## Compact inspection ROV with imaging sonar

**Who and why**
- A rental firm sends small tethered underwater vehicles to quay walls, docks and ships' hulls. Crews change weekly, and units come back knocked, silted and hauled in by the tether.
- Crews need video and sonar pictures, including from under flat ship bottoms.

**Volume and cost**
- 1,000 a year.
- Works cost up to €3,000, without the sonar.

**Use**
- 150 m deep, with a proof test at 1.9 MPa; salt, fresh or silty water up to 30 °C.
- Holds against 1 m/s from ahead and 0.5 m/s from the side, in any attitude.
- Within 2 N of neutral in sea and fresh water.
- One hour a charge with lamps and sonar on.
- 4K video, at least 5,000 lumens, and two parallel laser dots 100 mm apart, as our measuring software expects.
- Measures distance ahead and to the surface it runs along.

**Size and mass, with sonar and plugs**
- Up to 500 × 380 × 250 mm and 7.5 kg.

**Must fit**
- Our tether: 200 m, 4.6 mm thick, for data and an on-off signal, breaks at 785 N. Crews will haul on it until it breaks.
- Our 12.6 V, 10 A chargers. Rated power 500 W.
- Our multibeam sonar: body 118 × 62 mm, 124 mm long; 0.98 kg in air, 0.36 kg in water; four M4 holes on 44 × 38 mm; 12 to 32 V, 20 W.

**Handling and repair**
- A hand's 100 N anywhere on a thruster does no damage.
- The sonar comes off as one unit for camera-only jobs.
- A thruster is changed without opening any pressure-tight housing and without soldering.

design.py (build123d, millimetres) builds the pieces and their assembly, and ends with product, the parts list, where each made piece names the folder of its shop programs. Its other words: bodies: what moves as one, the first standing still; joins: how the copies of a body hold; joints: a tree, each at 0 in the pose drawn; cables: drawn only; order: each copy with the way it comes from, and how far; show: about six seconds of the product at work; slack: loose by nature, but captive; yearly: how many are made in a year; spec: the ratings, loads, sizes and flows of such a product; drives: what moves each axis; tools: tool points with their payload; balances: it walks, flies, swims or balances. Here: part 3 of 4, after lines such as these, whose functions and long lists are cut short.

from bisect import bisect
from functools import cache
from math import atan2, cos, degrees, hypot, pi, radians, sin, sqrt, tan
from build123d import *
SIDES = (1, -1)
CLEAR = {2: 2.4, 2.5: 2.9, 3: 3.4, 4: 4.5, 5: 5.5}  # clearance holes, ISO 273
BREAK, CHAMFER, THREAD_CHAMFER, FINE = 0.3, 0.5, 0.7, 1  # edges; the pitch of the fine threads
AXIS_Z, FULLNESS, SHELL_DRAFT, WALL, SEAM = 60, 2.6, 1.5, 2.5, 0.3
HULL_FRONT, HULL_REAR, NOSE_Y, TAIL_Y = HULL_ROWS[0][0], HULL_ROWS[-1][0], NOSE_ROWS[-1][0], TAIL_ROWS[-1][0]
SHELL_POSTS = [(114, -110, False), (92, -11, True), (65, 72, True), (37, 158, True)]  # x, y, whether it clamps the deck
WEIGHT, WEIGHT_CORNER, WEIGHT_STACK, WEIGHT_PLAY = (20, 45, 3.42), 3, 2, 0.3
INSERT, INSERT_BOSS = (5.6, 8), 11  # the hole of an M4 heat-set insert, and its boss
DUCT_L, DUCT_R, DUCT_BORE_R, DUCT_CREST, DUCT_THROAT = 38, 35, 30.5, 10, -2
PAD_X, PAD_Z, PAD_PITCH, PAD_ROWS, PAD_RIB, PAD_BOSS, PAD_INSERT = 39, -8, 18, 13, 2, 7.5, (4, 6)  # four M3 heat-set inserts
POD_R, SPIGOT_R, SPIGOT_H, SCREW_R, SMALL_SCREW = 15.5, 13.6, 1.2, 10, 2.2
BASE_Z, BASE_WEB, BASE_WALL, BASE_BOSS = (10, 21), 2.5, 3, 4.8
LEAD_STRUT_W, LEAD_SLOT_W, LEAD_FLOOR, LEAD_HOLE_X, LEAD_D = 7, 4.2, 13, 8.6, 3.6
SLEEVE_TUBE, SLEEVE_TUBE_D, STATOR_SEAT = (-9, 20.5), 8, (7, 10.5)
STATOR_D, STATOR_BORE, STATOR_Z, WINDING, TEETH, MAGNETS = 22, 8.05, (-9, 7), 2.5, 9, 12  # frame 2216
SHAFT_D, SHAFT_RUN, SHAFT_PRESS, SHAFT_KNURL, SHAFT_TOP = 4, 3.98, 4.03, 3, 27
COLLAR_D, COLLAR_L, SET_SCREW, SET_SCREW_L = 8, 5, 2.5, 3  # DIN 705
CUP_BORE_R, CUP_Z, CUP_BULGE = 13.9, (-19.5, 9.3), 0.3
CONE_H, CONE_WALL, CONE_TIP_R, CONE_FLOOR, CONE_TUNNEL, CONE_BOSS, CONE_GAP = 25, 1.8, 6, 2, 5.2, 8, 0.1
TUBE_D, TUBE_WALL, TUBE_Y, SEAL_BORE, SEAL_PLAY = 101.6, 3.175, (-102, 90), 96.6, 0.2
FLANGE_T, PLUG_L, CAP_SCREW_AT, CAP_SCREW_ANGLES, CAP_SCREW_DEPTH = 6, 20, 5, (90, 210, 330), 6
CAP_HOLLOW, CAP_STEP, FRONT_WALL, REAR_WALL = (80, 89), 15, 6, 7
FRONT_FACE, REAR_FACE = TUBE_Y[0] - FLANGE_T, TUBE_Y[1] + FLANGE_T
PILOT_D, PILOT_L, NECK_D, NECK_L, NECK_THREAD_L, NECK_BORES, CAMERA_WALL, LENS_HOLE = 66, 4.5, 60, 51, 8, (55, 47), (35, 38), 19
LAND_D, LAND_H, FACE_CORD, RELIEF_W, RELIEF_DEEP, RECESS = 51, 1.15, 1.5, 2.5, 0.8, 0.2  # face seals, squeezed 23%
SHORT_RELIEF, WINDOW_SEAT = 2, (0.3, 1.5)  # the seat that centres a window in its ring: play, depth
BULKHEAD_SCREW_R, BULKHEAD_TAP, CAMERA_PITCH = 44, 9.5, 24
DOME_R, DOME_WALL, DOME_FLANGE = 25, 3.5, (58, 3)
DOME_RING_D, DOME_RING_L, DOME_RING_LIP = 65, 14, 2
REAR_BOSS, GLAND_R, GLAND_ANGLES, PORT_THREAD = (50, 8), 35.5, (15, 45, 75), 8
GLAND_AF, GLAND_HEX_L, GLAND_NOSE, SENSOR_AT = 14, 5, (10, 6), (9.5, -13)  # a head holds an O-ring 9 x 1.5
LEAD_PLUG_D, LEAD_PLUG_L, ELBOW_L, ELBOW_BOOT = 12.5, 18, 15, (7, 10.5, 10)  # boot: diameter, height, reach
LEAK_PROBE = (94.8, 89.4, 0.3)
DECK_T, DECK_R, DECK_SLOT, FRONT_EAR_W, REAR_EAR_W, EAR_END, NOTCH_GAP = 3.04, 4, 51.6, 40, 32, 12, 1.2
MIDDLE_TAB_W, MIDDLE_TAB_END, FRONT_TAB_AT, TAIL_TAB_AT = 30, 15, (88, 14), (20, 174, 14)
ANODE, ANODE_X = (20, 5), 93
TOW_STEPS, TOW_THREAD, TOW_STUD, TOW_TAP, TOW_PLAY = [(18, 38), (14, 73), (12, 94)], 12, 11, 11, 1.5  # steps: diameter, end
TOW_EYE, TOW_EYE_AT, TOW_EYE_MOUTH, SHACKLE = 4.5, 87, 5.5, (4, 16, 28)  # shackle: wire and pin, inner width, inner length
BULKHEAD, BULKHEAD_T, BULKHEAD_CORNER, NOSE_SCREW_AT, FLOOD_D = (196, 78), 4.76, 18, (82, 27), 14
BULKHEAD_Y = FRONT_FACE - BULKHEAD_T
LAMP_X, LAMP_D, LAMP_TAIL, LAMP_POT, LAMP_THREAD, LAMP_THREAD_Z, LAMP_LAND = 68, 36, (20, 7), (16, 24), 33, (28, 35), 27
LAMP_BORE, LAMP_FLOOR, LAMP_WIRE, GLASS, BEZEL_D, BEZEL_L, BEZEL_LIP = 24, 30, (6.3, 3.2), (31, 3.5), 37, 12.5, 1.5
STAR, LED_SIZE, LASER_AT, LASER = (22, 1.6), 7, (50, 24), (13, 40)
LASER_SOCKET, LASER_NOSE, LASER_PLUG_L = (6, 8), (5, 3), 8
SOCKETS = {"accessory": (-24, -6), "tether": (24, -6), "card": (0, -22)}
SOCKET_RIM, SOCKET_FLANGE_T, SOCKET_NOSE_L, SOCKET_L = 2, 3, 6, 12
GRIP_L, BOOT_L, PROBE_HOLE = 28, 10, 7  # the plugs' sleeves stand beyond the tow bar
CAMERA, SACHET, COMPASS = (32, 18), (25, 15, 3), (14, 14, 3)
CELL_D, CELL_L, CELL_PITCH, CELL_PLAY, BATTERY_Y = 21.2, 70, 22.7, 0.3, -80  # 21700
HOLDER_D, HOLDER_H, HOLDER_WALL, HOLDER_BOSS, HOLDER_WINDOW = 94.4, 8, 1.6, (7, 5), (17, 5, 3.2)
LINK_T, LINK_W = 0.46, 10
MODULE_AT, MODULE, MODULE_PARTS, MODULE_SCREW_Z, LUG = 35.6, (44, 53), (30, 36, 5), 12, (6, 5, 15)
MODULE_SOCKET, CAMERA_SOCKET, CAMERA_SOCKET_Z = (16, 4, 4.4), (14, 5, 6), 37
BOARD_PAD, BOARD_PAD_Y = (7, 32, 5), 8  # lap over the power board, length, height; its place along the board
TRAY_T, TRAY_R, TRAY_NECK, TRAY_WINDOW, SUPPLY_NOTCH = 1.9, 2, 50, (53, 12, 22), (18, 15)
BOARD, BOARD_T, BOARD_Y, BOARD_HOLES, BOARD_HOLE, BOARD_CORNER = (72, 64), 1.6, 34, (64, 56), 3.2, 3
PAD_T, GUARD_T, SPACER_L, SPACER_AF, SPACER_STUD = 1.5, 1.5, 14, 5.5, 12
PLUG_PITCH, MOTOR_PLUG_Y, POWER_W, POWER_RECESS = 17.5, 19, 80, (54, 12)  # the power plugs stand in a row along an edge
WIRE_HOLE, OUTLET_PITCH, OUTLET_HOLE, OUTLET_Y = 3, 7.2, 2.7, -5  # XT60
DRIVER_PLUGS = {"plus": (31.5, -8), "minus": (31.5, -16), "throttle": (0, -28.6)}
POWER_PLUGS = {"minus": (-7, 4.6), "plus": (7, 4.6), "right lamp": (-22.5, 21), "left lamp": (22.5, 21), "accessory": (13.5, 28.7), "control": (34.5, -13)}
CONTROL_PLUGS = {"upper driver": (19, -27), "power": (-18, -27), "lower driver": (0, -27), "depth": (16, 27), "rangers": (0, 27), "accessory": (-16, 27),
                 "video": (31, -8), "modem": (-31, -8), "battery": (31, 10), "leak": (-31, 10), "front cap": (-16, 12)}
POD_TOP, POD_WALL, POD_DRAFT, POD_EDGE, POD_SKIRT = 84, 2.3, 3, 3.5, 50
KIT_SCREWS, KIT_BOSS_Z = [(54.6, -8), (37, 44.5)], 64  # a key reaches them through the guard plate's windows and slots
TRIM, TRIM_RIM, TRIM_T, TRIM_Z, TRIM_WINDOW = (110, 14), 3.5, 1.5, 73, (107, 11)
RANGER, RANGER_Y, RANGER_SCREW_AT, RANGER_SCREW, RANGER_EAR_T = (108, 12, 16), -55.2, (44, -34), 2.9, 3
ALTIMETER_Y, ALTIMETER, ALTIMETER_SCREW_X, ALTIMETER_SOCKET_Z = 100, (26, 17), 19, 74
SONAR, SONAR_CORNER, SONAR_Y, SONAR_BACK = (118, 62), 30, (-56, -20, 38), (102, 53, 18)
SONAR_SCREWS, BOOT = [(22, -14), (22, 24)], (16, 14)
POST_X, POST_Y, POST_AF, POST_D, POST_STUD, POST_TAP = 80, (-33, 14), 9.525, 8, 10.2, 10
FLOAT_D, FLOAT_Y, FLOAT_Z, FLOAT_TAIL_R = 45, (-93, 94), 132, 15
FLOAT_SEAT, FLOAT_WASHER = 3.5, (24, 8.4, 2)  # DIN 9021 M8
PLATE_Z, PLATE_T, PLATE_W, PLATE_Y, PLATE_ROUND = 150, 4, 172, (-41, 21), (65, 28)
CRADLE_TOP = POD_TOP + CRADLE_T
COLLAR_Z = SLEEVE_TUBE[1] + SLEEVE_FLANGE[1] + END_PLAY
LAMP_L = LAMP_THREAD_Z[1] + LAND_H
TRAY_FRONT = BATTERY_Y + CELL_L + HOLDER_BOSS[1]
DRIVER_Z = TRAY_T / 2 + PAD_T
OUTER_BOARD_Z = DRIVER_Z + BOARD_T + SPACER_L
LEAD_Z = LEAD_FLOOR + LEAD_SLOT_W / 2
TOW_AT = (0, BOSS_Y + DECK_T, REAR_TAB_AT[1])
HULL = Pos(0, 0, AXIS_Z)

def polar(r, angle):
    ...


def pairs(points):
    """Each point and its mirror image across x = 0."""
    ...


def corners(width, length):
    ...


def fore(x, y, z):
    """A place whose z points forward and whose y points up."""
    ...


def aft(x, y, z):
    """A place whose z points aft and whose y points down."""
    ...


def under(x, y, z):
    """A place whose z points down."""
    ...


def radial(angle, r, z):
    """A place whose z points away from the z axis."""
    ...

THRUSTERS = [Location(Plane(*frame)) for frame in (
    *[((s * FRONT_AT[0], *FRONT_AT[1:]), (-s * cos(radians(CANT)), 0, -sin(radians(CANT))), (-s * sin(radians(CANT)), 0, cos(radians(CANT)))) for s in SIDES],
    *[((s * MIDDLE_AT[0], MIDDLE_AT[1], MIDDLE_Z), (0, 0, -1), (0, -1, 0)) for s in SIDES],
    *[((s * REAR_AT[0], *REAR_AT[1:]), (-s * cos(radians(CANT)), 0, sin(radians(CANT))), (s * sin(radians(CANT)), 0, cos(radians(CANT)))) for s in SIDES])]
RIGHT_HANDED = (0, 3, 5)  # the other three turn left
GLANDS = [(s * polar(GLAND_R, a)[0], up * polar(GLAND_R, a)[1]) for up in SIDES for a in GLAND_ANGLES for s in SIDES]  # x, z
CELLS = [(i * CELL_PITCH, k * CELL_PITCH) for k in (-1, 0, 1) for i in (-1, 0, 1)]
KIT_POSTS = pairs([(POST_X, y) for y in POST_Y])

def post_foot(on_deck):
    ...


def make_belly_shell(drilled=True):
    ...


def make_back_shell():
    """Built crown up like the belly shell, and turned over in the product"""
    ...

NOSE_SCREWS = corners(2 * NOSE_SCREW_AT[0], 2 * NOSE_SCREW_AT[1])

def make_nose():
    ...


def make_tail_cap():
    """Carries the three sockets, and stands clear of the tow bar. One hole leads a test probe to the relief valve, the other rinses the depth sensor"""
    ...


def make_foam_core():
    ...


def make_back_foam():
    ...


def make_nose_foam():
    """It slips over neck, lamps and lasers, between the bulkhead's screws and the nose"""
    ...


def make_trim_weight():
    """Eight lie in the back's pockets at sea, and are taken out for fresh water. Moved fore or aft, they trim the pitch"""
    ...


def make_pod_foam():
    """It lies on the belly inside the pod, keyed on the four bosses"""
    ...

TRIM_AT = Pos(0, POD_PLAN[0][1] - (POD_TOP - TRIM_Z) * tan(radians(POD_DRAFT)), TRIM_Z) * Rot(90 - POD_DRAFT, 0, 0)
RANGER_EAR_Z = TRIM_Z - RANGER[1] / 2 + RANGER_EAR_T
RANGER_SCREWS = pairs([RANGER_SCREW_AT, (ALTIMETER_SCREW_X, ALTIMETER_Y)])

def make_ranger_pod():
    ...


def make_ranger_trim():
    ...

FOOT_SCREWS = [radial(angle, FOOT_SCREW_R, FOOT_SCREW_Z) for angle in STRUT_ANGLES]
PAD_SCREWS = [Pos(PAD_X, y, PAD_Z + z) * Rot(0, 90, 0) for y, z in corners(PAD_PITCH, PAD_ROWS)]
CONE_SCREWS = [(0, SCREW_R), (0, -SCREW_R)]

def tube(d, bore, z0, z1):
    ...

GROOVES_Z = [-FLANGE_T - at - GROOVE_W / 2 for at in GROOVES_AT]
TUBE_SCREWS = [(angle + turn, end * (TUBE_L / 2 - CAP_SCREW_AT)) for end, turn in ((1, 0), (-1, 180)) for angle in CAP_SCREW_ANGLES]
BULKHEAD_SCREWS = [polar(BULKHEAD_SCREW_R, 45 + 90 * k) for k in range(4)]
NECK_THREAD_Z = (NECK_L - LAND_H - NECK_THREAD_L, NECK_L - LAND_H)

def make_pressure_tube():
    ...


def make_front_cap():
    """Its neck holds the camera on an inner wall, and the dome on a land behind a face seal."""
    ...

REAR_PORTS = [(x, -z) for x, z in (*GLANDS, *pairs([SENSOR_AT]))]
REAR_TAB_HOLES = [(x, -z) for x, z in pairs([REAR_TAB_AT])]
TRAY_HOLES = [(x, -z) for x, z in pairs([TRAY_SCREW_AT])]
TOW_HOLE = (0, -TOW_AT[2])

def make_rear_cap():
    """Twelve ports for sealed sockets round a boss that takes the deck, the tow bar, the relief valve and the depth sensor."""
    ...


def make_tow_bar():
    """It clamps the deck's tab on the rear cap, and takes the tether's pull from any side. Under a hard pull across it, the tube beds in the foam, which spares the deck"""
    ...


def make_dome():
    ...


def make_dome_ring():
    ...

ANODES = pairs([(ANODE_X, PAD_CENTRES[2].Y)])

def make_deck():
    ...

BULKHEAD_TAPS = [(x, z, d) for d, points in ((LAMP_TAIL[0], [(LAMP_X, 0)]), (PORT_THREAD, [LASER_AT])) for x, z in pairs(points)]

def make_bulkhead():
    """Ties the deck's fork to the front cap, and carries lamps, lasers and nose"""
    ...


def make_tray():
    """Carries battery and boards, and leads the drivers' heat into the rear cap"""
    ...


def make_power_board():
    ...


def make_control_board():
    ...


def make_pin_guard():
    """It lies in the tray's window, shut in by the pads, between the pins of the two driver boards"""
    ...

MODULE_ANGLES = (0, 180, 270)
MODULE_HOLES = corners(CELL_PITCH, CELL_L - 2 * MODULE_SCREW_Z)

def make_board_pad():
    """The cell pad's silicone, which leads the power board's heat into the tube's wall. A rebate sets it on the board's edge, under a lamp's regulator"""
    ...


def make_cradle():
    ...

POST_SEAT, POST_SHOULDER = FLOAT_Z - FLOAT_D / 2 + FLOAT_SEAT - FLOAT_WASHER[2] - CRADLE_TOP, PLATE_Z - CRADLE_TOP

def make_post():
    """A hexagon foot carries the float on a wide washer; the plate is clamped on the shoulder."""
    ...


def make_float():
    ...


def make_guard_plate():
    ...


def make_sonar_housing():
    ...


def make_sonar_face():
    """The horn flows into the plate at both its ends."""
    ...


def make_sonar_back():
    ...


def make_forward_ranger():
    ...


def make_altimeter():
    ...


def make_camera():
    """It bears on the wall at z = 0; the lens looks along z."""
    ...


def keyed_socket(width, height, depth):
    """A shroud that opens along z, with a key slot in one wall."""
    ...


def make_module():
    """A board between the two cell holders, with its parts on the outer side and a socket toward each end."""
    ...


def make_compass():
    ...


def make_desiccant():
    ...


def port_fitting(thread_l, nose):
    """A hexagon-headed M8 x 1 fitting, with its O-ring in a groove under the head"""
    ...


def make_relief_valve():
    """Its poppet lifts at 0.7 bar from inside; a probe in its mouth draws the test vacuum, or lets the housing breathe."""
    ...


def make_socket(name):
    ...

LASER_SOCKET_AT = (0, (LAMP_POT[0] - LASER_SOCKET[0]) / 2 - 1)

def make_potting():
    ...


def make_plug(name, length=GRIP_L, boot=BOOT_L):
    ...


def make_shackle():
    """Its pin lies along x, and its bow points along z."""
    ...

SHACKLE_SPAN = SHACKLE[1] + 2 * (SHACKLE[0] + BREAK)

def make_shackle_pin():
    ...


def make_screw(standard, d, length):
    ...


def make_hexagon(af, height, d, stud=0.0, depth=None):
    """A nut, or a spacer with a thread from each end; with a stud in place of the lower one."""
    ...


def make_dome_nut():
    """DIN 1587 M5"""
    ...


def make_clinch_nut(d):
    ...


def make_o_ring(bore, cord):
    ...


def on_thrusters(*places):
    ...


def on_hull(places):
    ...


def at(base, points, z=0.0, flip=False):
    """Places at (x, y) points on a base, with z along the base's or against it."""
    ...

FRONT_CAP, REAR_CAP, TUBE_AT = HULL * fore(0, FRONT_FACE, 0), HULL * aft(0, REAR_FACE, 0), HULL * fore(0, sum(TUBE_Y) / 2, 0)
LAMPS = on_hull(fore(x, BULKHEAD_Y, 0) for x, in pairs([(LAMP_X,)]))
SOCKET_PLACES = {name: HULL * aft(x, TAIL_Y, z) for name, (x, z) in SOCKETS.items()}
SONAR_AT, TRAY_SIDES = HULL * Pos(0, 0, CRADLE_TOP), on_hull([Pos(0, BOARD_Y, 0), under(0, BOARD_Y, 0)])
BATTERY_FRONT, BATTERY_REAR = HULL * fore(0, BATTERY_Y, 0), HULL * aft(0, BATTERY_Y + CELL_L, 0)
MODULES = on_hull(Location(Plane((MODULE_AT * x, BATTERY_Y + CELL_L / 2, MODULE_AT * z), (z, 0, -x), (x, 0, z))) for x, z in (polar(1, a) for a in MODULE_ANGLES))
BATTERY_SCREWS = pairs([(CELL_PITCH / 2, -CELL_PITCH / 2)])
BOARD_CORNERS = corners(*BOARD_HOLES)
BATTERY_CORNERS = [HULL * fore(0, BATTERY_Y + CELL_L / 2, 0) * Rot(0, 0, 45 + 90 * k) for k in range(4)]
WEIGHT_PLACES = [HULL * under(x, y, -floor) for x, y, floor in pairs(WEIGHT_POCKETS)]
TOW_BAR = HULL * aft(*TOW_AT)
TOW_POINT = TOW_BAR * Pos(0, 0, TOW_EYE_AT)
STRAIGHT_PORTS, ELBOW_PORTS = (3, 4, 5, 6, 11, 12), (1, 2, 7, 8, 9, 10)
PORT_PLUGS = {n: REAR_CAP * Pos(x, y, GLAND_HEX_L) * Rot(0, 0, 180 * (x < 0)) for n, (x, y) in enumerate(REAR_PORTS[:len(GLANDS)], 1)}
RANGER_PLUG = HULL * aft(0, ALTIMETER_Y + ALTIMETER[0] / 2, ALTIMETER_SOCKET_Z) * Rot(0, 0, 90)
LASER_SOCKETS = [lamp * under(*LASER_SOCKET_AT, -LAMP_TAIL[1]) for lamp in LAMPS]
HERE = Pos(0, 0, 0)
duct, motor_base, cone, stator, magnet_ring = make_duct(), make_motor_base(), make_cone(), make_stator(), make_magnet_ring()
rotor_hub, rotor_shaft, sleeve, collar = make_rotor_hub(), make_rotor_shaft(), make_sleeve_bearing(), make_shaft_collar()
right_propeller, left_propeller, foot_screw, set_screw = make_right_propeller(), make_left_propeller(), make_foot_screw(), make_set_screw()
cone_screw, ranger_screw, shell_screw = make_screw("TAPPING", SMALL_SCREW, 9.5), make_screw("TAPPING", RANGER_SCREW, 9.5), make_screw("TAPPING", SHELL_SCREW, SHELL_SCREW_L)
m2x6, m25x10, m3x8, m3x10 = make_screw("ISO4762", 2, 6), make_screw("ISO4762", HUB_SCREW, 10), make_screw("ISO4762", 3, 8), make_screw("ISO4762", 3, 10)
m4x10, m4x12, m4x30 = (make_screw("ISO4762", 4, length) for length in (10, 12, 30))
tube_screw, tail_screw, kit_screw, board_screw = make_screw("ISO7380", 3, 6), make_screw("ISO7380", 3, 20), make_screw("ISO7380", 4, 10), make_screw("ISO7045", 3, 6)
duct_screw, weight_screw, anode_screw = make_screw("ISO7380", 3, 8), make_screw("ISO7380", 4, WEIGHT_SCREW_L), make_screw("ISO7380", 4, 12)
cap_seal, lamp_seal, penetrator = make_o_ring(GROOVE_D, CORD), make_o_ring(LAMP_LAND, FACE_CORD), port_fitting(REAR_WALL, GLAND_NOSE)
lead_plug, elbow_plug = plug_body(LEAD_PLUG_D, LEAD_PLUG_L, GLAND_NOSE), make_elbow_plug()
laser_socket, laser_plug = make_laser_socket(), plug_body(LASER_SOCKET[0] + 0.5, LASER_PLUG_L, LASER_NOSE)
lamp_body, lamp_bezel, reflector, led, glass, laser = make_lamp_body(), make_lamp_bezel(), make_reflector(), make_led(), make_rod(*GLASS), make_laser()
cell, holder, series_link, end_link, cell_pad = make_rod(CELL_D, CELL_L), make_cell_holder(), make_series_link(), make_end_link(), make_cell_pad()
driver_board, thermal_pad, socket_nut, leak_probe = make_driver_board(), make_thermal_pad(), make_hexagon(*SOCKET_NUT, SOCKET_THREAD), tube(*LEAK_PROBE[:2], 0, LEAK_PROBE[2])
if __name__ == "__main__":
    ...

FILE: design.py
    upper_spacer, lower_spacer, board_pad = make_hexagon(SPACER_AF, SPACER_L, 3, SPACER_STUD, 7), make_hexagon(SPACER_AF, SPACER_L, 3), make_board_pad()
    m3_clinch, m4_clinch, insert, duct_insert = make_clinch_nut(3), make_clinch_nut(4), tube(INSERT[0], 4, -INSERT[1], 0), tube(PAD_INSERT[0], 3, -PAD_INSERT[1], 0)
    post, buoy, washer, float_washer, dome_nut = make_post(), make_float(), tube(10, 5.3, 0, 1), tube(*FLOAT_WASHER[:2], 0, FLOAT_WASHER[2]), make_dome_nut()
    module_screw, potting, trim_weight, anode = make_screw("TAPPING", SMALL_SCREW, 6.5), make_potting(), make_trim_weight(), tube(ANODE[0], CLEAR[4], 0, ANODE[1])
    assembly = Compound(children=[
        TUBE_AT * make_pressure_tube(),  # Pressure tube-1
        FRONT_CAP * make_front_cap(),  # Front cap-1
        REAR_CAP * make_rear_cap(),  # Rear cap-1
        *[cap * Pos(0, 0, z) * cap_seal for cap in (FRONT_CAP, REAR_CAP) for z in GROOVES_Z],  # Cap seal
        *[TUBE_AT * radial(angle, TUBE_D / 2, z) * tube_screw for angle, z in TUBE_SCREWS],  # Tube screw
        FRONT_CAP * Pos(0, 0, NECK_L) * make_dome(),  # Dome-1
        FRONT_CAP * Pos(0, 0, NECK_L - LAND_H / 2) * make_o_ring(LAND_D, FACE_CORD),  # Dome seal-1
        FRONT_CAP * Pos(0, 0, NECK_L + DOME_FLANGE[1]) * make_dome_ring(),  # Dome ring-1
        FRONT_CAP * Pos(0, 0, CAMERA_WALL[0]) * make_camera(),  # Camera-1
        *[place * m2x6 for place in at(FRONT_CAP, corners(CAMERA_PITCH, CAMERA_PITCH), CAMERA_WALL[1])],  # Camera screw
        FRONT_CAP * Pos(0, CAMERA[0] / 2, CAMERA_WALL[0] - CAMERA[1] / 2) * Rot(-90, 0, 0) * make_desiccant(),  # Desiccant-1
        FRONT_CAP * Pos(0, -CAMERA[0] / 2, CAMERA_WALL[0] - CAMERA[1] / 2) * Rot(90, 0, 0) * make_compass(),  # Compass-1
        *[cap * under(0, 0, -FLANGE_T - PLUG_L) * leak_probe for cap in (FRONT_CAP, REAR_CAP)],  # Leak probe
        *[place * penetrator for place in at(REAR_CAP, REAR_PORTS[:-2])],  # Penetrator
        *[PORT_PLUGS[n] * lead_plug for n in STRAIGHT_PORTS],  # Lead plug
        *[place * elbow_plug for place in (*[PORT_PLUGS[n] for n in ELBOW_PORTS], RANGER_PLUG)],  # Elbow plug
        REAR_CAP * Pos(*REAR_PORTS[-2], REAR_BOSS[1]) * port_fitting(REAR_WALL + REAR_BOSS[1], (GLAND_NOSE[0], 3)),  # Depth sensor-1
        REAR_CAP * Pos(*REAR_PORTS[-1], REAR_BOSS[1]) * make_relief_valve(),  # Vent plug-1
        HULL * make_tray(),  # Tray-1
        *[place * m3x8 for place in at(REAR_CAP, TRAY_HOLES, -REAR_WALL - TRAY_T, True)],  # Tray screw
        *[HULL * aft(x, TRAY_FRONT + TRAY_T, z) * m3_clinch for x, z in BATTERY_SCREWS],  # Tray nut
        *[HULL * fore(x, BATTERY_Y + CELL_L - HOLDER_WALL, z) * m3x10 for x, z in BATTERY_SCREWS],  # Battery screw
        *[place * holder for place in on_hull([fore(0, BATTERY_Y + CELL_L, 0), aft(0, BATTERY_Y, 0)])],  # Cell holder
        *[HULL * aft(x, BATTERY_Y, z) * cell for x, z in CELLS],  # Cell
        *[end * Pos(0, -CELL_PITCH / 2, 0) * series_link for end in (BATTERY_FRONT, BATTERY_REAR)],  # Series link
        *[end * Pos(0, CELL_PITCH, 0) * end_link for end in (BATTERY_FRONT, BATTERY_REAR)],  # End link
        *[place * cell_pad for place in BATTERY_CORNERS],  # Cell pad
        BATTERY_FRONT * Pos(0, CAMERA_SOCKET_Z) * keyed_socket(*CAMERA_SOCKET),  # Camera socket-1
        MODULES[0] * make_module(),  # Video encoder-1
        MODULES[1] * make_module(),  # Tether modem-1
        MODULES[2] * make_module(),  # Protection board-1
        *[place * module_screw for module in MODULES for place in at(module, MODULE_HOLES[1:3], BOARD_T)],  # Module screw
        *[side * Pos(0, 0, TRAY_T / 2) * thermal_pad for side in TRAY_SIDES],  # Thermal pad
        TRAY_SIDES[0] * Pos(0, TRAY_WINDOW[2], TRAY_T / 2 - GUARD_T) * make_pin_guard(),  # Pin guard-1
        *[side * Pos(0, 0, DRIVER_Z) * driver_board for side in TRAY_SIDES],  # Driver board
        TRAY_SIDES[0] * Pos(0, 0, OUTER_BOARD_Z) * make_control_board(),  # Control board-1
        TRAY_SIDES[1] * Pos(0, 0, OUTER_BOARD_Z) * make_power_board(),  # Power board-1
        *[TRAY_SIDES[1] * Pos(0, BOARD_PAD_Y, 0) * Rot(0, 0, turn) * board_pad for turn in (0, 180)],  # Board thermal pad
        *[place * upper_spacer for place in at(TRAY_SIDES[0], BOARD_CORNERS, DRIVER_Z + BOARD_T)],  # Upper spacer
        *[place * lower_spacer for place in at(TRAY_SIDES[1], pairs([(-x, y) for x, y in BOARD_CORNERS[::2]]), DRIVER_Z + BOARD_T)],  # Lower spacer
        *[place * board_screw for side in TRAY_SIDES for place in at(side, BOARD_CORNERS, OUTER_BOARD_Z + BOARD_T)],  # Board screw

        *[place * duct for place in on_thrusters(HERE)],  # Duct
        *[place * motor_base for place in on_thrusters(HERE)],  # Motor base
        *[place * foot_screw for place in on_thrusters(*FOOT_SCREWS)],  # Foot screw
        *[place * stator for place in on_thrusters(HERE)],  # Stator
        *[place * sleeve for place in on_thrusters(Pos(0, 0, SLEEVE_TUBE[1]), under(0, 0, SLEEVE_TUBE[0]))],  # Sleeve bearing
        *[place * magnet_ring for place in on_thrusters(HERE)],  # Magnet ring
        *[place * rotor_hub for place in on_thrusters(HERE)],  # Rotor hub
        *[place * rotor_shaft for place in on_thrusters(HERE)],  # Rotor shaft
        *[place * collar for place in on_thrusters(Pos(0, 0, COLLAR_Z) * Rot(0, 0, 180))],  # Shaft collar

        *[place * set_screw for place in on_thrusters(radial(180, SHAFT_RUN / 2 + SET_SCREW_L, COLLAR_Z + COLLAR_L / 2))],  # Set screw
        *[place * right_propeller for k, place in enumerate(on_thrusters(HERE)) if k in RIGHT_HANDED],  # Right propeller
        *[place * left_propeller for k, place in enumerate(on_thrusters(HERE)) if k not in RIGHT_HANDED],  # Left propeller
        *[place * cone for place in on_thrusters(Pos(0, 0, BASE_Z[1]), under(0, 0, CUP_Z[0]))],  # Cone
        *[place * cone_screw for place in on_thrusters(*at(HERE, CONE_SCREWS, BASE_Z[1] + SPIGOT_H + CONE_FLOOR))],  # Cone screw
        *[place * m25x10 for place in on_thrusters(*at(HERE, CONE_SCREWS, CUP_Z[0] - SPIGOT_H - CONE_FLOOR, True))],  # Propeller screw
        *[place * duct_insert for place in on_thrusters(*PAD_SCREWS)],  # Duct insert
        *[place * duct_screw for place in on_thrusters(*[screw * Pos(0, 0, DECK_T) for screw in PAD_SCREWS])],  # Duct screw

        HULL * make_deck(),  # Deck-1
        *[place * m4x10 for place in at(REAR_CAP, REAR_TAB_HOLES, REAR_BOSS[1] + DECK_T)],  # Deck screw
        *[HULL * aft(x, FRONT_FACE + DECK_T, z) * m4_clinch for x, z in pairs([FRONT_TAB_AT])],  # Deck nut
        *[HULL * fore(x, y - DECK_T, z) * m3_clinch for x, y, z in pairs([TAIL_TAB_AT])],  # Tail nut
        *[place * m4_clinch for place in at(HULL, ANODES, DECK_T / 2)],  # Anode nut
        *[place * anode for place in at(HULL, ANODES, -DECK_T / 2, True)],  # Anode
        *[place * anode_screw for place in at(HULL, ANODES, -DECK_T / 2 - ANODE[1], True)],  # Anode screw
        TOW_BAR * make_tow_bar(),  # Tow bar-1
        TOW_POINT * make_shackle(),  # Shackle-1
        TOW_POINT * radial(0, SHACKLE_SPAN / 2, 0) * make_shackle_pin(),  # Shackle pin-1
        FRONT_CAP * make_bulkhead(),  # Bulkhead-1
        *[place * m4x12 for place in at(FRONT_CAP, BULKHEAD_SCREWS + pairs([FRONT_TAB_AT]), BULKHEAD_T)],  # Bulkhead screw
        *[lamp * lamp_body for lamp in LAMPS],  # Lamp body
        *[lamp * Pos(0, 0, LAMP_FLOOR) * led for lamp in LAMPS],  # LED
        *[lamp * Pos(0, 0, -LAMP_TAIL[1]) * potting for lamp in LAMPS],  # Potting
        *[place * laser_socket for place in LASER_SOCKETS],  # Laser socket
        *[place * laser_plug for place in LASER_SOCKETS],  # Laser plug
        *[lamp * Pos(0, 0, LAMP_FLOOR + STAR[1]) * reflector for lamp in LAMPS],  # Reflector
        *[lamp * Pos(0, 0, LAMP_L - LAND_H / 2) * lamp_seal for lamp in LAMPS],  # Lamp seal
        *[lamp * Pos(0, 0, LAMP_L) * glass for lamp in LAMPS],  # Lamp glass
        *[lamp * Pos(0, 0, LAMP_L + GLASS[1]) * lamp_bezel for lamp in LAMPS],  # Lamp bezel
        *[place * laser for place in at(FRONT_CAP, pairs([LASER_AT]), BULKHEAD_T)],  # Laser

        HULL * make_nose_foam(),  # Nose foam-1
        HULL * make_nose(),  # Nose-1
        *[place * shell_screw for place in at(FRONT_CAP, NOSE_SCREWS, 0, True)],  # Nose screw
        HULL * make_tail_cap(),  # Tail cap-1
        *[HULL * aft(x, TAIL_Y, z) * tail_screw for x, _, z in pairs([TAIL_TAB_AT])],  # Tail screw
        SOCKET_PLACES["accessory"] * make_socket("accessory"),  # Socket-1
        SOCKET_PLACES["tether"] * make_socket("tether"),  # Tether socket-1
        SOCKET_PLACES["card"] * make_socket("card"),  # Card socket-1
        *[place * under(0, 0, -WALL) * socket_nut for place in SOCKET_PLACES.values()],  # Socket nut
        SOCKET_PLACES["accessory"] * Pos(0, 0, SOCKET_FLANGE_T) * make_plug("accessory"),  # Sonar plug-1
        SOCKET_PLACES["tether"] * Pos(0, 0, SOCKET_FLANGE_T) * make_plug("tether"),  # Tether plug-1
        SOCKET_PLACES["card"] * Pos(0, 0, SOCKET_FLANGE_T) * make_plug("card", SOCKET_NOSE_L + 4, 0),  # Card cap-1
        HULL * make_foam_core(),  # Foam core-1
        HULL * under(0, 0, 0) * make_back_foam(),  # Back foam-1
        HULL * make_belly_shell(),  # Belly shell-1
        HULL * under(0, 0, 0) * make_back_shell(),  # Back shell-1
        *[HULL * under(x, y, -post_foot(on_deck) - WALL) * shell_screw for x, y, on_deck in pairs(SHELL_POSTS)],  # Shell screw
        *[place * insert for place in at(HULL, pairs(KIT_SCREWS), KIT_BOSS_Z) + WEIGHT_PLACES],  # Insert
        *[place * Pos(0, 0, k * WEIGHT[2]) * trim_weight for k in range(WEIGHT_STACK) for place in WEIGHT_PLACES],  # Trim weight
        *[place * Pos(0, 0, WEIGHT_STACK * WEIGHT[2]) * weight_screw for place in WEIGHT_PLACES],  # Weight screw
        HULL * make_pod_foam(),  # Pod foam-1
        HULL * make_ranger_pod(),  # Ranger pod-1
        HULL * TRIM_AT * make_ranger_trim(),  # Ranger trim-1
        HULL * make_forward_ranger(),  # Forward ranger-1
        HULL * make_altimeter(),  # Altimeter-1
        *[place * ranger_screw for place in at(HULL, RANGER_SCREWS, RANGER_EAR_Z - RANGER_EAR_T, True)],  # Ranger screw

        HULL * Pos(0, 0, POD_TOP) * make_cradle(),  # Cradle-1
        *[place * m4x30 for place in at(HULL, pairs(KIT_SCREWS), CRADLE_TOP)],  # Cradle screw
        SONAR_AT * make_sonar_back(),  # Sonar back-1
        SONAR_AT * make_sonar_housing(),  # Sonar housing-1
        SONAR_AT * make_sonar_face(),  # Sonar face-1
        *[place * kit_screw for place in at(HULL, pairs(SONAR_SCREWS) + KIT_POSTS, POD_TOP, True)],  # Kit screw
        *[place * post for place in at(HULL, KIT_POSTS, CRADLE_TOP)],  # Post
        *[place * float_washer for place in at(HULL, KIT_POSTS, CRADLE_TOP + POST_SEAT)],  # Float washer
        *[HULL * Pos(s * POST_X, 0, FLOAT_Z) * buoy for s in SIDES],  # Float
        HULL * Pos(0, 0, PLATE_Z) * make_guard_plate(),  # Guard plate-1
        *[place * washer for place in at(HULL, KIT_POSTS, PLATE_Z + PLATE_T)],  # Washer
        *[place * dome_nut for place in at(HULL, KIT_POSTS, PLATE_Z + PLATE_T + 1)],  # Dome nut
    ])


# ================================================================ Product
def copies(piece, *numbers):
    return [f"{piece}-{n}" for n in numbers]


def every(piece, count):
    return copies(piece, *range(1, count + 1))


def put(names, way=None, travel=40, **more):
    names = [names] if isinstance(names, str) else names
    return {"put": names, **({"from": list(way), "travel": travel} if way else {}), **more}


def plug_in(piece, up, *numbers):
    """Plugs come from above or below the deck, and then forward onto their sockets."""
    return put(copies(piece, *numbers), path=[[0, GLAND_NOSE[1] + 1, 0], [0, 0, up * AXIS_Z]])


def group(name, *steps):
    return {"group": name, "steps": list(steps)}


def heading(place, way=(0, 0, 1)):
    return tuple((place * Pos(*way)).position - place.position)


def made(folder, material, finish):
    return {"folder": folder, "material": material, "finish": finish}


def stainless(name, **more):
    return {"bought": name, "material": "stainless steel 316", "finish": "stainless steel", **more}


def thread(male, d, pitch, z0, z1, x=0, y=0):
    return {"male": male, "d": d, "pitch": pitch, "from": [x, y, z0], "to": [x, y, z1]}


def propeller_of(k):
    right = k in RIGHT_HANDED
    return f"{'Right' if right else 'Left'} propeller-{sum((i in RIGHT_HANDED) == right for i in range(k + 1))}"


def rotor_copies(k):
    n = k + 1
    return [*[f"{piece}-{n}" for piece in ("Rotor hub", "Magnet ring", "Rotor shaft", "Shaft collar", "Set screw")], propeller_of(k), f"Cone-{2 * n}", *copies("Propeller screw", 2 * n - 1, 2 * n)]


def thruster_steps(k):
    n, place = k + 1, THRUSTERS[k]
    up, down, both = heading(place), heading(place, (0, 0, -1)), (2 * n - 1, 2 * n)
    return group(f"thruster {n}",
                 put(f"Motor base-{n}"), put(f"Stator-{n}", down, 25), put(f"Sleeve bearing-{both[0]}", up, 10), put(f"Sleeve bearing-{both[1]}", down, 10),
                 group(f"rotor {n}", put(f"Rotor hub-{n}"), put(f"Rotor shaft-{n}", down, 48), put(f"Magnet ring-{n}", up, 46)), put(f"@rotor {n}", down, 45),
                 put(f"Shaft collar-{n}", up, 10), put(f"Set screw-{n}", heading(place, (-1, 0, 0)), 8),
                 put(propeller_of(k), down, 32), put(f"Cone-{both[1]}", down, 10), put(copies("Propeller screw", *both), down, 30),
                 put(f"Cone-{both[0]}", up, 12), put(copies("Cone screw", *both), up, 30),
                 group(f"duct {n}", put(f"Duct-{n}"), put(copies("Duct insert", *range(4 * k + 1, 4 * k + 5)), heading(place, (1, 0, 0)), 8)), put(f"@duct {n}", down, 70),
                 *[put(f"Foot screw-{i}", heading(place * screw), 10) for i, screw in enumerate(FOOT_SCREWS, len(FOOT_SCREWS) * k + 1)])


def mounting_steps(k):
    n, place = k + 1, THRUSTERS[k]
    return [thruster_steps(k), put(f"@thruster {n}", heading(place, (-1, 0, 0)), 40), put(copies("Duct screw", *range(4 * k + 1, 4 * k + 5)), heading(place, (1, 0, 0)), 12)]


def lamp_steps(n):
    return group(f"lamp {n}", put(f"Lamp body-{n}"), *[put(f"{piece}-{n}", FORWARD, 20) for piece in ("LED", "Reflector", "Lamp seal", "Lamp glass", "Lamp bezel")],
                 put(f"Potting-{n}", in_place="poured"), put(f"Laser socket-{n}", AFT, 10))


FORWARD, AFT, ABOVE, BELOW = (0, -1, 0), (0, 1, 0), (0, 0, 1), (0, 0, -1)
BLACK, SATIN, RUBBER, ANODISED, FOAM = "black plastic", "#34343c plastic", "black rubber", "#26262b anodised aluminium", "#4a4a50 plastic"
SONAR_NAME, MOTOR_NAME = "multibeam imaging sonar 750 kHz and 1.2 MHz, 12 to 32 V 20 W", "frameless outrunner motor 2216, 9N12P, 500 rpm/V, 12 V 120 W, epoxy-coated"
RATED, PEAK, TOP_SPEED, THRUST = 0.12, 0.2, 4500 * 6, 22  # N m, N m at 11 A, degrees a second, N
MOVES = [(0, 0, 1, 1, 0, 0), (-1, -1, 0, 0, -1, -1), (0, 0, 1, -1, 0, 0), (1, -1, 0, 0, -1, 1), (1, 1, 0, 0, -1, -1), (1, -1, 0, 0, 1, -1)]  # surge, dive, yaw, sway, pitch, roll

# ---- Cables. Their points count from the hull's axis
RED, YELLOW, BLUE, GREY = "#c0281e rubber", "#e8e23a rubber", "#2a56b8 rubber", "#9a9a9a rubber"
SOCKET_LEAD_D, TETHER_D, SONAR_CABLE_D, LAMP_LEAD_D, RANGER_LEAD_D, THIN_LEAD_D, SIGNAL_D, SENSE_D = 4.2, 4.6, 5, 4, 3, 2, 1.6, 1.2  # several cores in a jacket
MAIN_D, SUPPLY_D, PHASE_D = 4, 3, 1.5  # single thin-wall cores for 150 C: 6, 2.5 and 0.75 mm2
PHASES, PAIR = ((-1, RED), (0, YELLOW), (1, BLUE)), ((-SENSE_D / 2, RED), (SENSE_D / 2, RUBBER))  # place beside the others, colour
PIN_PITCH, MOTOR_PLUG_H, OUTLET_H, LAMP_PLUG_H, TERMINAL_H = 3.5, 2.6, 4.2, 3.4, 7  # MR30, XT60, Nano-Fit, screw terminal: heights over the board
RECESS_Y, PLUG_BODY = POWER_RECESS[1] - BOARD[1] / 2, 7
WINDOW_AT = HOLDER_D / 2 - HOLDER_WALL - HOLDER_WINDOW[2]
BATTERY_END, BATTERY_MIDDLE = BATTERY_Y + CELL_L, BATTERY_Y + CELL_L / 2


def cable(d, finish, *points):
    """A lead through points. Its first and last legs are straight; between them it runs along the circle through each point's neighbours."""
    points = [Vector(p) + Vector(0, 0, AXIS_Z) for p in points]
    legs = [b - a for a, b in zip(points, points[1:])]
    ways = [legs[0], *(a * (b.length / a.length) + b * (a.length / b.length) for a, b in zip(legs, legs[1:])), legs[-1]]
    if len(legs) > 2:
        ways[1], ways[-2] = legs[0], legs[-1]
    return {"d": d, "finish": finish, "through": [["hull", [round(v, 2) for v in p], [round(v, 3) for v in w.normalized()]] for p, w in zip(points, ways)]}


def on_side(s, *points):
    return [(s * x, y, z) for x, y, z in points]


def beside(offset, *points):
    """The way of one wire of several that run side by side."""
    return [tuple(a + b for a, b in zip(point, offset)) for point in points]


def leaving(start, way):
    """The first two points of a lead that leaves a place straight."""
    return [start, *beside(way, start)]


def on_board(side, level, at, lift):
    """A point over a board: side 1 is the tray's upper side."""
    return side * at[0], BOARD_Y + at[1], side * (level + BOARD_T + lift)


def control_plug(name):
    return [on_board(1, OUTER_BOARD_Z, CONTROL_PLUGS[name], lift) for lift in (3, 5)]


def power_plug(name):
    return [on_board(-1, OUTER_BOARD_Z, POWER_PLUGS[name], lift) for lift in (3, 6)]


def terminal(name):
    """A ring lug on the power board, whose barrel points forward."""
    return [on_board(-1, OUTER_BOARD_Z, (POWER_PLUGS[name][0], POWER_PLUGS[name][1] - y), TERMINAL_H + MAIN_D / 2) for y in (PLUG_BODY, 0)]


def into_port(n):
    """From the water into the plug on a port."""
    x, z = GLANDS[n - 1]
    if n in ELBOW_PORTS:
        return [(x + (reach if x > 0 else -reach), REAR_FACE + GLAND_HEX_L + ELBOW_BOOT[1], z) for reach in (ELBOW_BOOT[2], 0)]
    return [(x, REAR_FACE + GLAND_HEX_L + y, z) for y in (LEAD_PLUG_L, GLAND_NOSE[1])]


def out_of_port(n, dx=0.0, dz=0.0):
    """A tail of the socket in a port."""
    x, z = GLANDS[n - 1]
    return [(x + dx, y, z + dz) for y in (REAR_FACE, REAR_FACE - REAR_WALL)]


def to_module(k, end, across):
    """Through a cell holder's window to a module's socket; end 1 is the rear one."""
    steps = ((CELL_L / 2 + 1, WINDOW_AT - 0.5), (CELL_L / 2 - 6, WINDOW_AT - 0.5), (MODULE_PARTS[1] / 2 + 1, MODULE_AT + BOARD_T + MODULE_SOCKET[2] / 2))
    x, z = polar(1, MODULE_ANGLES[k])
    return [(r * x + across * abs(z), BATTERY_MIDDLE + end * y, r * z + across * abs(x)) for y, r in steps]


def motor_leads(k, port, side, plug_x, way, inside):
    """A jacketed lead from the stator to its port, and the socket's three tails to the driver's plug.

    The stator's wires are soldered to the lead in the base's well, where its epoxy seals the joints and the jacket's end
    """
    start = [tuple((THRUSTERS[k] * Pos(x, 0, z)).position) for x, z in ((LEAD_HOLE_X, LEAD_Z), (POD_R, LEAD_Z), (DUCT_R - 2, LEAD_Z))]
    ends = [[tuple((THRUSTERS[k] * Pos(LEAD_HOLE_X, n * PHASE_D, z)).position) for z in (STATOR_Z[1] + WINDING, LEAD_Z)] for n, _ in PHASES]
    _, y, height = on_board(side, DRIVER_Z, (0, BOARD[1] / 2), MOTOR_PLUG_H)
    s = SIDES[k % 2]
    return [*[cable(PHASE_D, colour, *end) for end, (_, colour) in zip(ends, PHASES)], cable(LEAD_D, RUBBER, *start, *on_side(s, *way), *into_port(port)),
            *[cable(PHASE_D, colour, *out_of_port(port, n * PHASE_D), *beside((n * PHASE_D * 1.5, 0, 0), *on_side(s, *inside)), (pin, y + PLUG_BODY, height), (pin, BOARD_Y + MOTOR_PLUG_Y, height))
              for n, colour in PHASES for pin in [plug_x + n * PIN_PITCH]]]


def lamp_leads(n, port, plug):
    """The lamp's lead parts in its potted tail, into wires to the LED and to the laser's socket."""
    s, tail, (plug_x, _, _) = SIDES[n - 1], BULKHEAD_Y + LAMP_TAIL[1], power_plug(plug)[0]
    x, (_, y, height) = s * LAMP_X, on_board(-1, OUTER_BOARD_Z, (0, BOARD[1] / 2), LAMP_PLUG_H)
    wire, splice = x + LAMP_WIRE[0], (x, tail - LASER_SOCKET[1] - 4, -LAMP_LEAD_D)
    laser_way = [*leaving((s * LASER_AT[0], FRONT_FACE, LASER_AT[1]), (0, 6, 0)), *on_side(s, (52, -95, 21), (56, -92, 15), (58, -91, 13), (66, -92, 6)),
                 *[(x, tail + reach, LASER_SOCKET_AT[1]) for reach in (LASER_PLUG_L, LASER_NOSE[1])]]
    return [cable(RANGER_LEAD_D, RUBBER, (wire, BULKHEAD_Y - LAMP_FLOOR - STAR[1], 0), (wire, BULKHEAD_Y - LAMP_POT[1], 0), splice),
            *[cable(SENSE_D, colour, *beside((dx, 0, 0), splice, (x, tail - LASER_SOCKET[1], LASER_SOCKET_AT[1]))) for dx, colour in PAIR],
            cable(LAMP_LEAD_D, RUBBER, splice, (x, tail, -LAMP_LEAD_D), *on_side(s, (60, -77, -4), (58, -72, -4), (53, -9, -8), (53, 48, -9), (54, 91, -11), (54, 93, -12), (43, 110, -24)), *into_port(port)),
            *[cable(SENSE_D, colour, *beside((s * aside, 0, aside), *laser_way)) for aside, colour in PAIR],
            *[cable(d, colour, *out_of_port(port, dx, dz), (plug_x + dx, y + PLUG_BODY, height + dz), (plug_x + dx, y - PLUG_BODY, height + dz))
              for d, colour, dx, dz in ((PHASE_D, RED, -1.25, -1.25), (PHASE_D, RUBBER, 1.25, -1.25), (SIGNAL_D, GREY, 0, 1.25))]]


def supply_wire(colour, side, pole, pin_x, *way):
    """From an outlet of the power board to a driver board."""
    mouth = [(side * pin_x, BOARD_Y + y, -OUTER_BOARD_Z - BOARD_T - OUTLET_H) for y in (OUTLET_Y, RECESS_Y - PLUG_BODY)]
    return cable(SUPPLY_D, colour, *mouth, *on_side(side, *way), *[on_board(side, DRIVER_Z, DRIVER_PLUGS[pole], lift) for lift in (0, -BOARD_T)])


FRONT_WAY = [(75, -57, 5), (57, -42, 4), (54, -34, 4), (54, -9, 4), (53, 32, 5), (55, 88, 5), (57, 100, 7), (55, 106, 8)]
MIDDLE_WAY = [(85, 14, -6), (84, 14, -6), (65, 19, -5), (53, 41, -4), (54, 47, -4), (54, 85, -5), (57, 94, -7), (54, 107, -9)]
REAR_WAY = [(52, 135, 33), (40, 135, 30), (28, 128, 26)]
SOCKET_ENDS = {name: [(x, y, z) for y in (TAIL_Y, TAIL_Y - SOCKET_L)] for name, (x, z) in SOCKETS.items()}
PLUG_ENDS = {name: [(x, TAIL_Y + SOCKET_FLANGE_T + GRIP_L + y, z) for y in (0, BOOT_L)] for name, (x, z) in SOCKETS.items()}
THROTTLES = [[on_board(side, DRIVER_Z, DRIVER_PLUGS["throttle"], lift) for lift in (5, 3)] for side in SIDES]
SONAR_BOOT = (0, SONAR_Y[2] + BOOT[1], CRADLE_TOP + SONAR[1] / 2)
CAMERA_BACK, PROBE_R, PROBE_Y = FRONT_FACE - CAMERA_WALL[0] + CAMERA[1], sum(LEAK_PROBE[:2]) / 4, (TUBE_Y[0] + PLUG_L + LEAK_PROBE[2], TUBE_Y[1] - PLUG_L - LEAK_PROBE[2])
RANGER_PLUG_Y, BOW_Y = ALTIMETER_Y + ALTIMETER[0] / 2 + ELBOW_BOOT[1], TOW_POINT.position.Y + SHACKLE[0] / 2 + SHACKLE[2]
TETHER_GRIP = (20, 206, 41)

CABLES = [
    *[lead for k, s in enumerate(SIDES) for lead in motor_leads(k, 1 + k, 1, s * PLUG_PITCH, FRONT_WAY, [(29, 82, 10), (26, 81, 10), (23, 80, 9)])],
    *[lead for k, s in enumerate(SIDES) for lead in motor_leads(2 + k, 7 + k, -1, s * PLUG_PITCH, MIDDLE_WAY, [(29, 82, -10), (26, 81, -10), (23, 80, -9)])],
    *motor_leads(4, 3, 1, 0, REAR_WAY, [(15, 80, 19), (9, 81, 15)]),
    *motor_leads(5, 4, -1, 0, REAR_WAY, [(30, 80, 14), (31, 80, 3), (15, 82, -6), (14, 82, -6)]),
    *lamp_leads(1, 9, "right lamp"), *lamp_leads(2, 10, "left lamp"),

    # Battery, protection board, power board, drivers
    cable(MAIN_D, RED, *leaving((-POWER_PLUGS["plus"][0], BATTERY_END + LINK_T, -CELL_PITCH), (0, 2, 0)), (-7, 23, -28), *terminal("plus")),
    cable(MAIN_D, RUBBER, *leaving((0, BATTERY_Y - LINK_T - MAIN_D / 2, CELL_PITCH), (0, 0, -LINK_W)), (0, -94, -26), (0, -93, -30), (0, -87, -39), *to_module(2, -1, 0)),
    cable(MAIN_D, RUBBER, *reversed(to_module(2, 1, 5)), (5, -1, -38), (5, 4, -34), *terminal("minus")),
    cable(PHASE_D, RED, *leaving((2, BATTERY_END + LINK_T, -CELL_PITCH), (0, 1, 0)), (2, -2, -27), (2, -1, -32), *to_module(2, 1, 2)),
    cable(SENSE_D, YELLOW, *leaving((CELL_PITCH, BATTERY_Y - LINK_T, -CELL_PITCH), (0, -1, 0)), (19, -88, -27), (16, -89, -30), *to_module(2, -1, 4.5)),
    cable(SENSE_D, BLUE, *leaving((-CELL_PITCH, BATTERY_END + LINK_T, 0), (0, 1, 0)), (-19, 1, -17), (-17, 1, -23), (-14, 0, -29), *to_module(2, 1, -6)),
    supply_wire(RED, 1, "plus", PLUG_PITCH - OUTLET_PITCH / 2, (17, -4, -21), (23, -6, -1), (23, -1, 7), (23, 4, 12), (26, 14, 16), (30, 22, 13)),
    supply_wire(RUBBER, 1, "minus", PLUG_PITCH + OUTLET_PITCH / 2, (22, -2, -21), (26, -7, 1), (26, -4, 10), (26, 0, 14), (28, 11, 15), (30, 15, 12)),
    supply_wire(RED, -1, "plus", PLUG_PITCH + OUTLET_PITCH / 2, (27, -3, -22), (40, -1, -17), (43, 12, -16), (40, 18, -16), (36, 22, -14)),
    supply_wire(RUBBER, -1, "minus", PLUG_PITCH - OUTLET_PITCH / 2, (21, -7, -19), (32, -6, -16), (37, 2, -16), (37, 6, -16), (34, 14, -13)),

    # From the control board
    cable(SIGNAL_D, GREY, *control_plug("power"), (-23, 4, 32), (-32, -2, 26), (-33, -3, 23), (-33, -4, -4), (-32, -1, -21), (-32, 9, -34), *reversed(power_plug("control"))),
    cable(SIGNAL_D, GREY, *control_plug("upper driver"), (18, 6, 29), (13, 2, 32), (7, -1, 29), (3, -1, 23), *THROTTLES[0]),
    cable(SIGNAL_D, GREY, *control_plug("lower driver"), (-5, 4, 32), (-16, -1, 25), (-19, -2, 18), (-21, -2, 1), (-15, 0, -13), (-3, 4, -15), *THROTTLES[1]),
    *[cable(SIGNAL_D, GREY, *control_plug(name), *on_side(s, (33, 21, 32), (36, 11, 29), (40, -1, 7)), *to_module(k, 1, 0)) for k, s, name in ((0, 1, "video"), (1, -1, "modem"))],
    cable(SENSE_D, GREY, *control_plug("battery"), (35, 18, 29), (39, 9, 0), (26, 12, -18), (21, 12, -28), (14, 10, -34), (-4, -5, -41), *to_module(2, 1, -4.5)),
    cable(SIGNAL_D, GREY, *leaving((SENSOR_AT[0], REAR_FACE - REAR_WALL, SENSOR_AT[1]), (0, -1, 0)), (16, 78, -11), (25, 76, -6), (30, 77, 10), (29, 75, 24), (22, 67, 33), *reversed(control_plug("depth"))),
    cable(SENSE_D, BLUE, *leaving((-PROBE_R, PROBE_Y[1], 0), (0, -1, 0)), (-40, 58, 22), (-34, 49, 31), *reversed(control_plug("leak"))),

    # In the front cap, compass and leak probe join the camera's lead. Its loop lets the cap stand 100 clear of the tube while it is plugged in
    cable(THIN_LEAD_D, GREY, *leaving((0, CAMERA_BACK, 0), (0, 1, 0)), (-11, -100, 1), (-12, -99, 1), (-29, -83, -14), (-22, -84, -34), (-2, -95, -35), (7, -102, -23), (9, -107, 0), (6, -106, 15),
          *[(0, BATTERY_Y - y, CAMERA_SOCKET_Z) for y in (CAMERA_SOCKET[2] + 2, 1)]),
    cable(SENSE_D, GREY, *leaving((0, CAMERA_BACK - 2, -CAMERA[0] / 2 - 1.5), (0, 2, 0)), (0, -104, -16), *reversed(leaving((-4, CAMERA_BACK, -9), (0, 1, 0)))),
    cable(SENSE_D, BLUE, *leaving((-PROBE_R, PROBE_Y[0] + SENSE_D / 2, 0), (0.3, 0, -2)), (-41, -81, -8), (-38, -84, -10), (-29, -94, -9), (-18, -107, -4), (-12, -116, -1),
          *reversed(leaving((-10, CAMERA_BACK, 0), (0, 1, 0)))),
    cable(SENSE_D, GREY, *leaving((-4, BATTERY_Y - 4, CAMERA_SOCKET_Z), (0, 0, 2)), (-5, -61, 45), (-6, -22, 43), (-11, 16, 38), (-12, 22, 37), *reversed(control_plug("front cap"))),
    cable(SIGNAL_D, GREY, *leaving((0, BATTERY_Y - 3, CAMERA_SOCKET_Z), (CAMERA_SOCKET[0] / 2, 0, 0)), (21, -85, 29), (26, -87, 23), (29, -88, 19), *to_module(0, -1, 0)),
    cable(SIGNAL_D, BLUE, *reversed(to_module(0, -1, -4)), (25, -91, -2), (17, -92, -1), (-18, -92, 2), (-29, -90, 3), *to_module(1, -1, 4)),

    # Rangers, on one RS-485 bus. The loop behind the rear cap lets the pod lift 50 before its plug is undone
    cable(RANGER_LEAD_D, RUBBER, (0, RANGER_Y + RANGER[2], TRIM_Z), (0, 0, TRIM_Z - 3), (0, ALTIMETER_Y - ALTIMETER[0] / 2, TRIM_Z)),
    cable(RANGER_LEAD_D, RUBBER, *leaving((0, RANGER_PLUG_Y, ALTIMETER_SOCKET_Z), (0, 0, -ELBOW_BOOT[2])), (5, 131, 49), (10, 154, 36), (5, 158, 31), (-7, 154, 25), (-12, 141, 28), (-12, 139, 29), *into_port(6)),
    cable(SIGNAL_D, GREY, *out_of_port(6), (-6, 75, 35), (-4, 70, 34), *reversed(control_plug("rangers"))),

    cable(LEAD_D, RUBBER, *SOCKET_ENDS["accessory"], (-21, 157, -12), (-20, 154, -14), *into_port(12)),
    cable(SIGNAL_D, BLUE, *out_of_port(12, -0.9), (-24, 77, -9), (-27, 77, -1), (-29, 77, 14), (-28, 75, 23), (-20, 65, 32), *reversed(control_plug("accessory"))),
    cable(SIGNAL_D, RED, *out_of_port(12, 0.9), (-11, 74, -35), (-12, 70, -34), *reversed(power_plug("accessory"))),
    cable(SOCKET_LEAD_D, RUBBER, *SOCKET_ENDS["tether"], (21, 157, -12), (20, 154, -14), *into_port(11)),
    *[cable(d, colour, *out_of_port(11, *offset), *beside((x, 0, 0), (9, 65, -35), (5, 31, -38), (4, 23, -39)), *to_module(2, 1, x))
      for d, colour, offset, x in ((PHASE_D, RED, (0, -1.2), -1.4), (PHASE_D, RUBBER, (1.2, 0), 0.3), (SENSE_D, BLUE, (0, 1.2), -3))],  # charge pair, on-off line
    cable(SIGNAL_D, YELLOW, *out_of_port(11, -1.2), (1, 70, -33), (-10, 53, -31), (-24, 33, -28), (-43, 0, -18), *to_module(1, 1, -4)),
    cable(LEAD_D, RUBBER, *SOCKET_ENDS["card"], (6, 155, -12), (8, 152, -7), (11, 147, 4), (11, 140, 19), (10, 134, 27), *into_port(5)),
    cable(SIGNAL_D, GREY, *out_of_port(5), (12, 74, 33), (17, 62, 31), (36, 28, 21), (42, 1, 7), *to_module(0, 1, 4)),

    # Outside: the sonar's loop, the near end of the 200 m tether, and the aramid cord that hangs its pull on the shackle. A turn of slack spares the plug
    cable(SONAR_CABLE_D, RUBBER, SONAR_BOOT, (-2, 72, 118), (-14, 96, 121), (-34, 108, 122), (-51, 115, 116), (-59, 133, 100), (-52, 166, 72), (-44, 193, 28), (-45, 197, -26),
          (-41, 233, -50), (-31, 251, -27), *reversed(PLUG_ENDS["accessory"])),

    cable(TETHER_D, YELLOW, *PLUG_ENDS["tether"], (27, 249, -26), (36, 232, -48), (41, 204, -28), (35, 208, 6), TETHER_GRIP, (12, 189, 67),
          (0, 168, 105), (-7, 155, 126), (-21, 143, 132), (-29, 128, 132), (-38, 111, 131), (-51, 104, 132), (-66, 108, 135), (-78, 127, 145), (-87, 149, 160), (-95, 173, 175), (-103, 197, 190)),
    cable(2, RUBBER, TETHER_GRIP, (5, 218, 27), (0, BOW_Y - 2, TOW_AT[2]), (-4, 232, 8), (-6, 244, 17), (-2, 239, 27), TETHER_GRIP)]

product = {
    "name": "Inspection ROV with imaging sonar",
    "yearly": 1000,
    "pieces": {
        "Belly shell": made("belly_shell", "PC-ABS", SATIN), "Back shell": made("back_shell", "PC-ABS", SATIN),
        "Nose": made("nose", "PC-ABS", "#2b2b33 plastic"), "Tail cap": made("tail_cap", "PC-ABS", SATIN),
        "Ranger pod": made("ranger_pod", "PC-ABS", SATIN), "Ranger trim": made("ranger_trim", "PC-ABS", "#a6d4ee plastic"),
        # All foam, the floats too, is rigid closed-cell subsea polyurethane of 0.25 g/cm3, the grade for 150 m, with its own skin
        "Foam core": made("foam_core", "foam", FOAM), "Back foam": made("back_foam", "foam", FOAM), "Nose foam": made("nose_foam", "foam", FOAM), "Pod foam": made("pod_foam", "foam", FOAM),
        "Duct": made("duct", "PA6-GF30", SATIN), "Motor base": made("motor_base", "PBT-GF30", BLACK), "Cone": made("cone", "PC-ABS", SATIN),
        "Right propeller": made("right_propeller", "PA6-GF30", "#d6d4cf plastic"), "Left propeller": made("left_propeller", "PA6-GF30", "#d6d4cf plastic"),
        "Rotor hub": made("rotor_hub", "aluminium 6061-T6", "anodised aluminium"), "Rotor shaft": made("rotor_shaft", "stainless steel 316", "stainless steel"),
        "Pressure tube": made("pressure_tube", "aluminium 6061-T6", "anodised aluminium"),
        "Front cap": {**made("front_cap", "aluminium 6061-T6", ANODISED), "threads": [thread(True, NECK_D, 1, *NECK_THREAD_Z)]},
        "Rear cap": {**made("rear_cap", "aluminium 6061-T6", ANODISED), "threads": [thread(False, TOW_THREAD, FINE, REAR_BOSS[1], REAR_BOSS[1] - TOW_TAP + 1.5 * FINE, *TOW_HOLE)]},
        "Dome": made("dome", "PC", "clear"),
        "Dome ring": {**made("dome_ring", "aluminium 6061-T6", ANODISED), "threads": [thread(False, NECK_D, 1, -WINDOW_SEAT[1] - RELIEF_W, DOME_RING_LIP - DOME_RING_L)]},
        "Lamp body": {**made("lamp_body", "aluminium 6061-T6", ANODISED), "threads": [thread(True, LAMP_THREAD, 1, *LAMP_THREAD_Z), thread(True, LAMP_TAIL[0], FINE, -SHORT_RELIEF, -LAMP_TAIL[1])]},
        "Lamp bezel": {**made("lamp_bezel", "aluminium 6061-T6", ANODISED), "threads": [thread(False, LAMP_THREAD, 1, -WINDOW_SEAT[1] - RELIEF_W, BEZEL_LIP - BEZEL_L)]},
        "Reflector": made("reflector", "aluminium 6061-T6", "polished aluminium"),
        "Deck": made("deck", "aluminium 6061-T6", ANODISED),  # bent in temper T4, then aged to T6
        "Tow bar": {**made("tow_bar", "aluminium 6061-T6", ANODISED), "threads": [thread(True, TOW_THREAD, FINE, -SHORT_RELIEF, -TOW_STUD)]},
        "Bulkhead": {**made("bulkhead", "aluminium 5052-H32", ANODISED), "threads": [thread(False, d, 1, 0, BULKHEAD_T, x, y) for x, y, d in BULKHEAD_TAPS]},
        "Tray": made("tray", "aluminium 5052-H32", "aluminium"), "Cell holder": made("cell_holder", "PC-ABS V0", BLACK),
        "Series link": made("series_link", "copper", "copper"), "End link": made("end_link", "copper", "copper"),
        "Thermal pad": made("thermal_pad", "silicone", "#8fa3b8 rubber"), "Cell pad": made("cell_pad", "silicone", "#8fa3b8 rubber"), "Pin guard": made("pin_guard", "PC", "clear"),
        "Board thermal pad": made("board_pad", "silicone", "#8fa3b8 rubber"),
        "Driver board": made("driver_board", "FR4", "green plastic"), "Power board": made("power_board", "FR4", "green plastic"), "Control board": made("control_board", "FR4", "green plastic"),
        "Cradle": made("cradle", "aluminium 5052-H32", ANODISED), "Post": made("post", "aluminium 6061-T6", ANODISED),
        "Trim weight": made("trim_weight", "stainless steel 316", "stainless steel"),
        "Float": made("float", "foam", "#22242c plastic"), "Guard plate": made("guard_plate", "acetal (POM)", "#37323f plastic"),

        "Stator": {"bought": MOTOR_NAME, "material": "electrical steel M270-35A", "finish": "copper", "grams": 40},
        # The ring's epoxy coat covers its steel; ring and shaft are pressed on wet with a sealing retaining compound, which keeps the sea out of the hub's seats
        "Magnet ring": {"bought": MOTOR_NAME, "material": "stainless steel 430", "finish": "nickel", "grams": 25},
        "Sleeve bearing": {"bought": "flanged polymer sleeve bearing 4 x 5.5 x 6 for wet running, bore 4 D11 once pressed in", "material": "acetal (POM)", "finish": "#d8d2b8 plastic", "grams": 0.15},
        "Shaft collar": stainless("shaft collar DIN 705 A4, 4 x 8 x 5", grams=1.4,
                                  threads=[{"male": False, "d": SET_SCREW, "pitch": 0.45, "from": [SHAFT_D / 2, 0, COLLAR_L / 2], "to": [COLLAR_D / 2, 0, COLLAR_L / 2]}]),
        # Machine screws and set screws carry a nylon locking patch; nuts, lamps and lasers are set with thread locker
        "Set screw": stainless("ISO4026 M2.5x3"), "Foot screw": stainless("countersunk tapping screw ISO 7050 ST2.2 x 6.5", threads=[thread(True, SMALL_SCREW, -0.8, -0.8, -6.5)]),
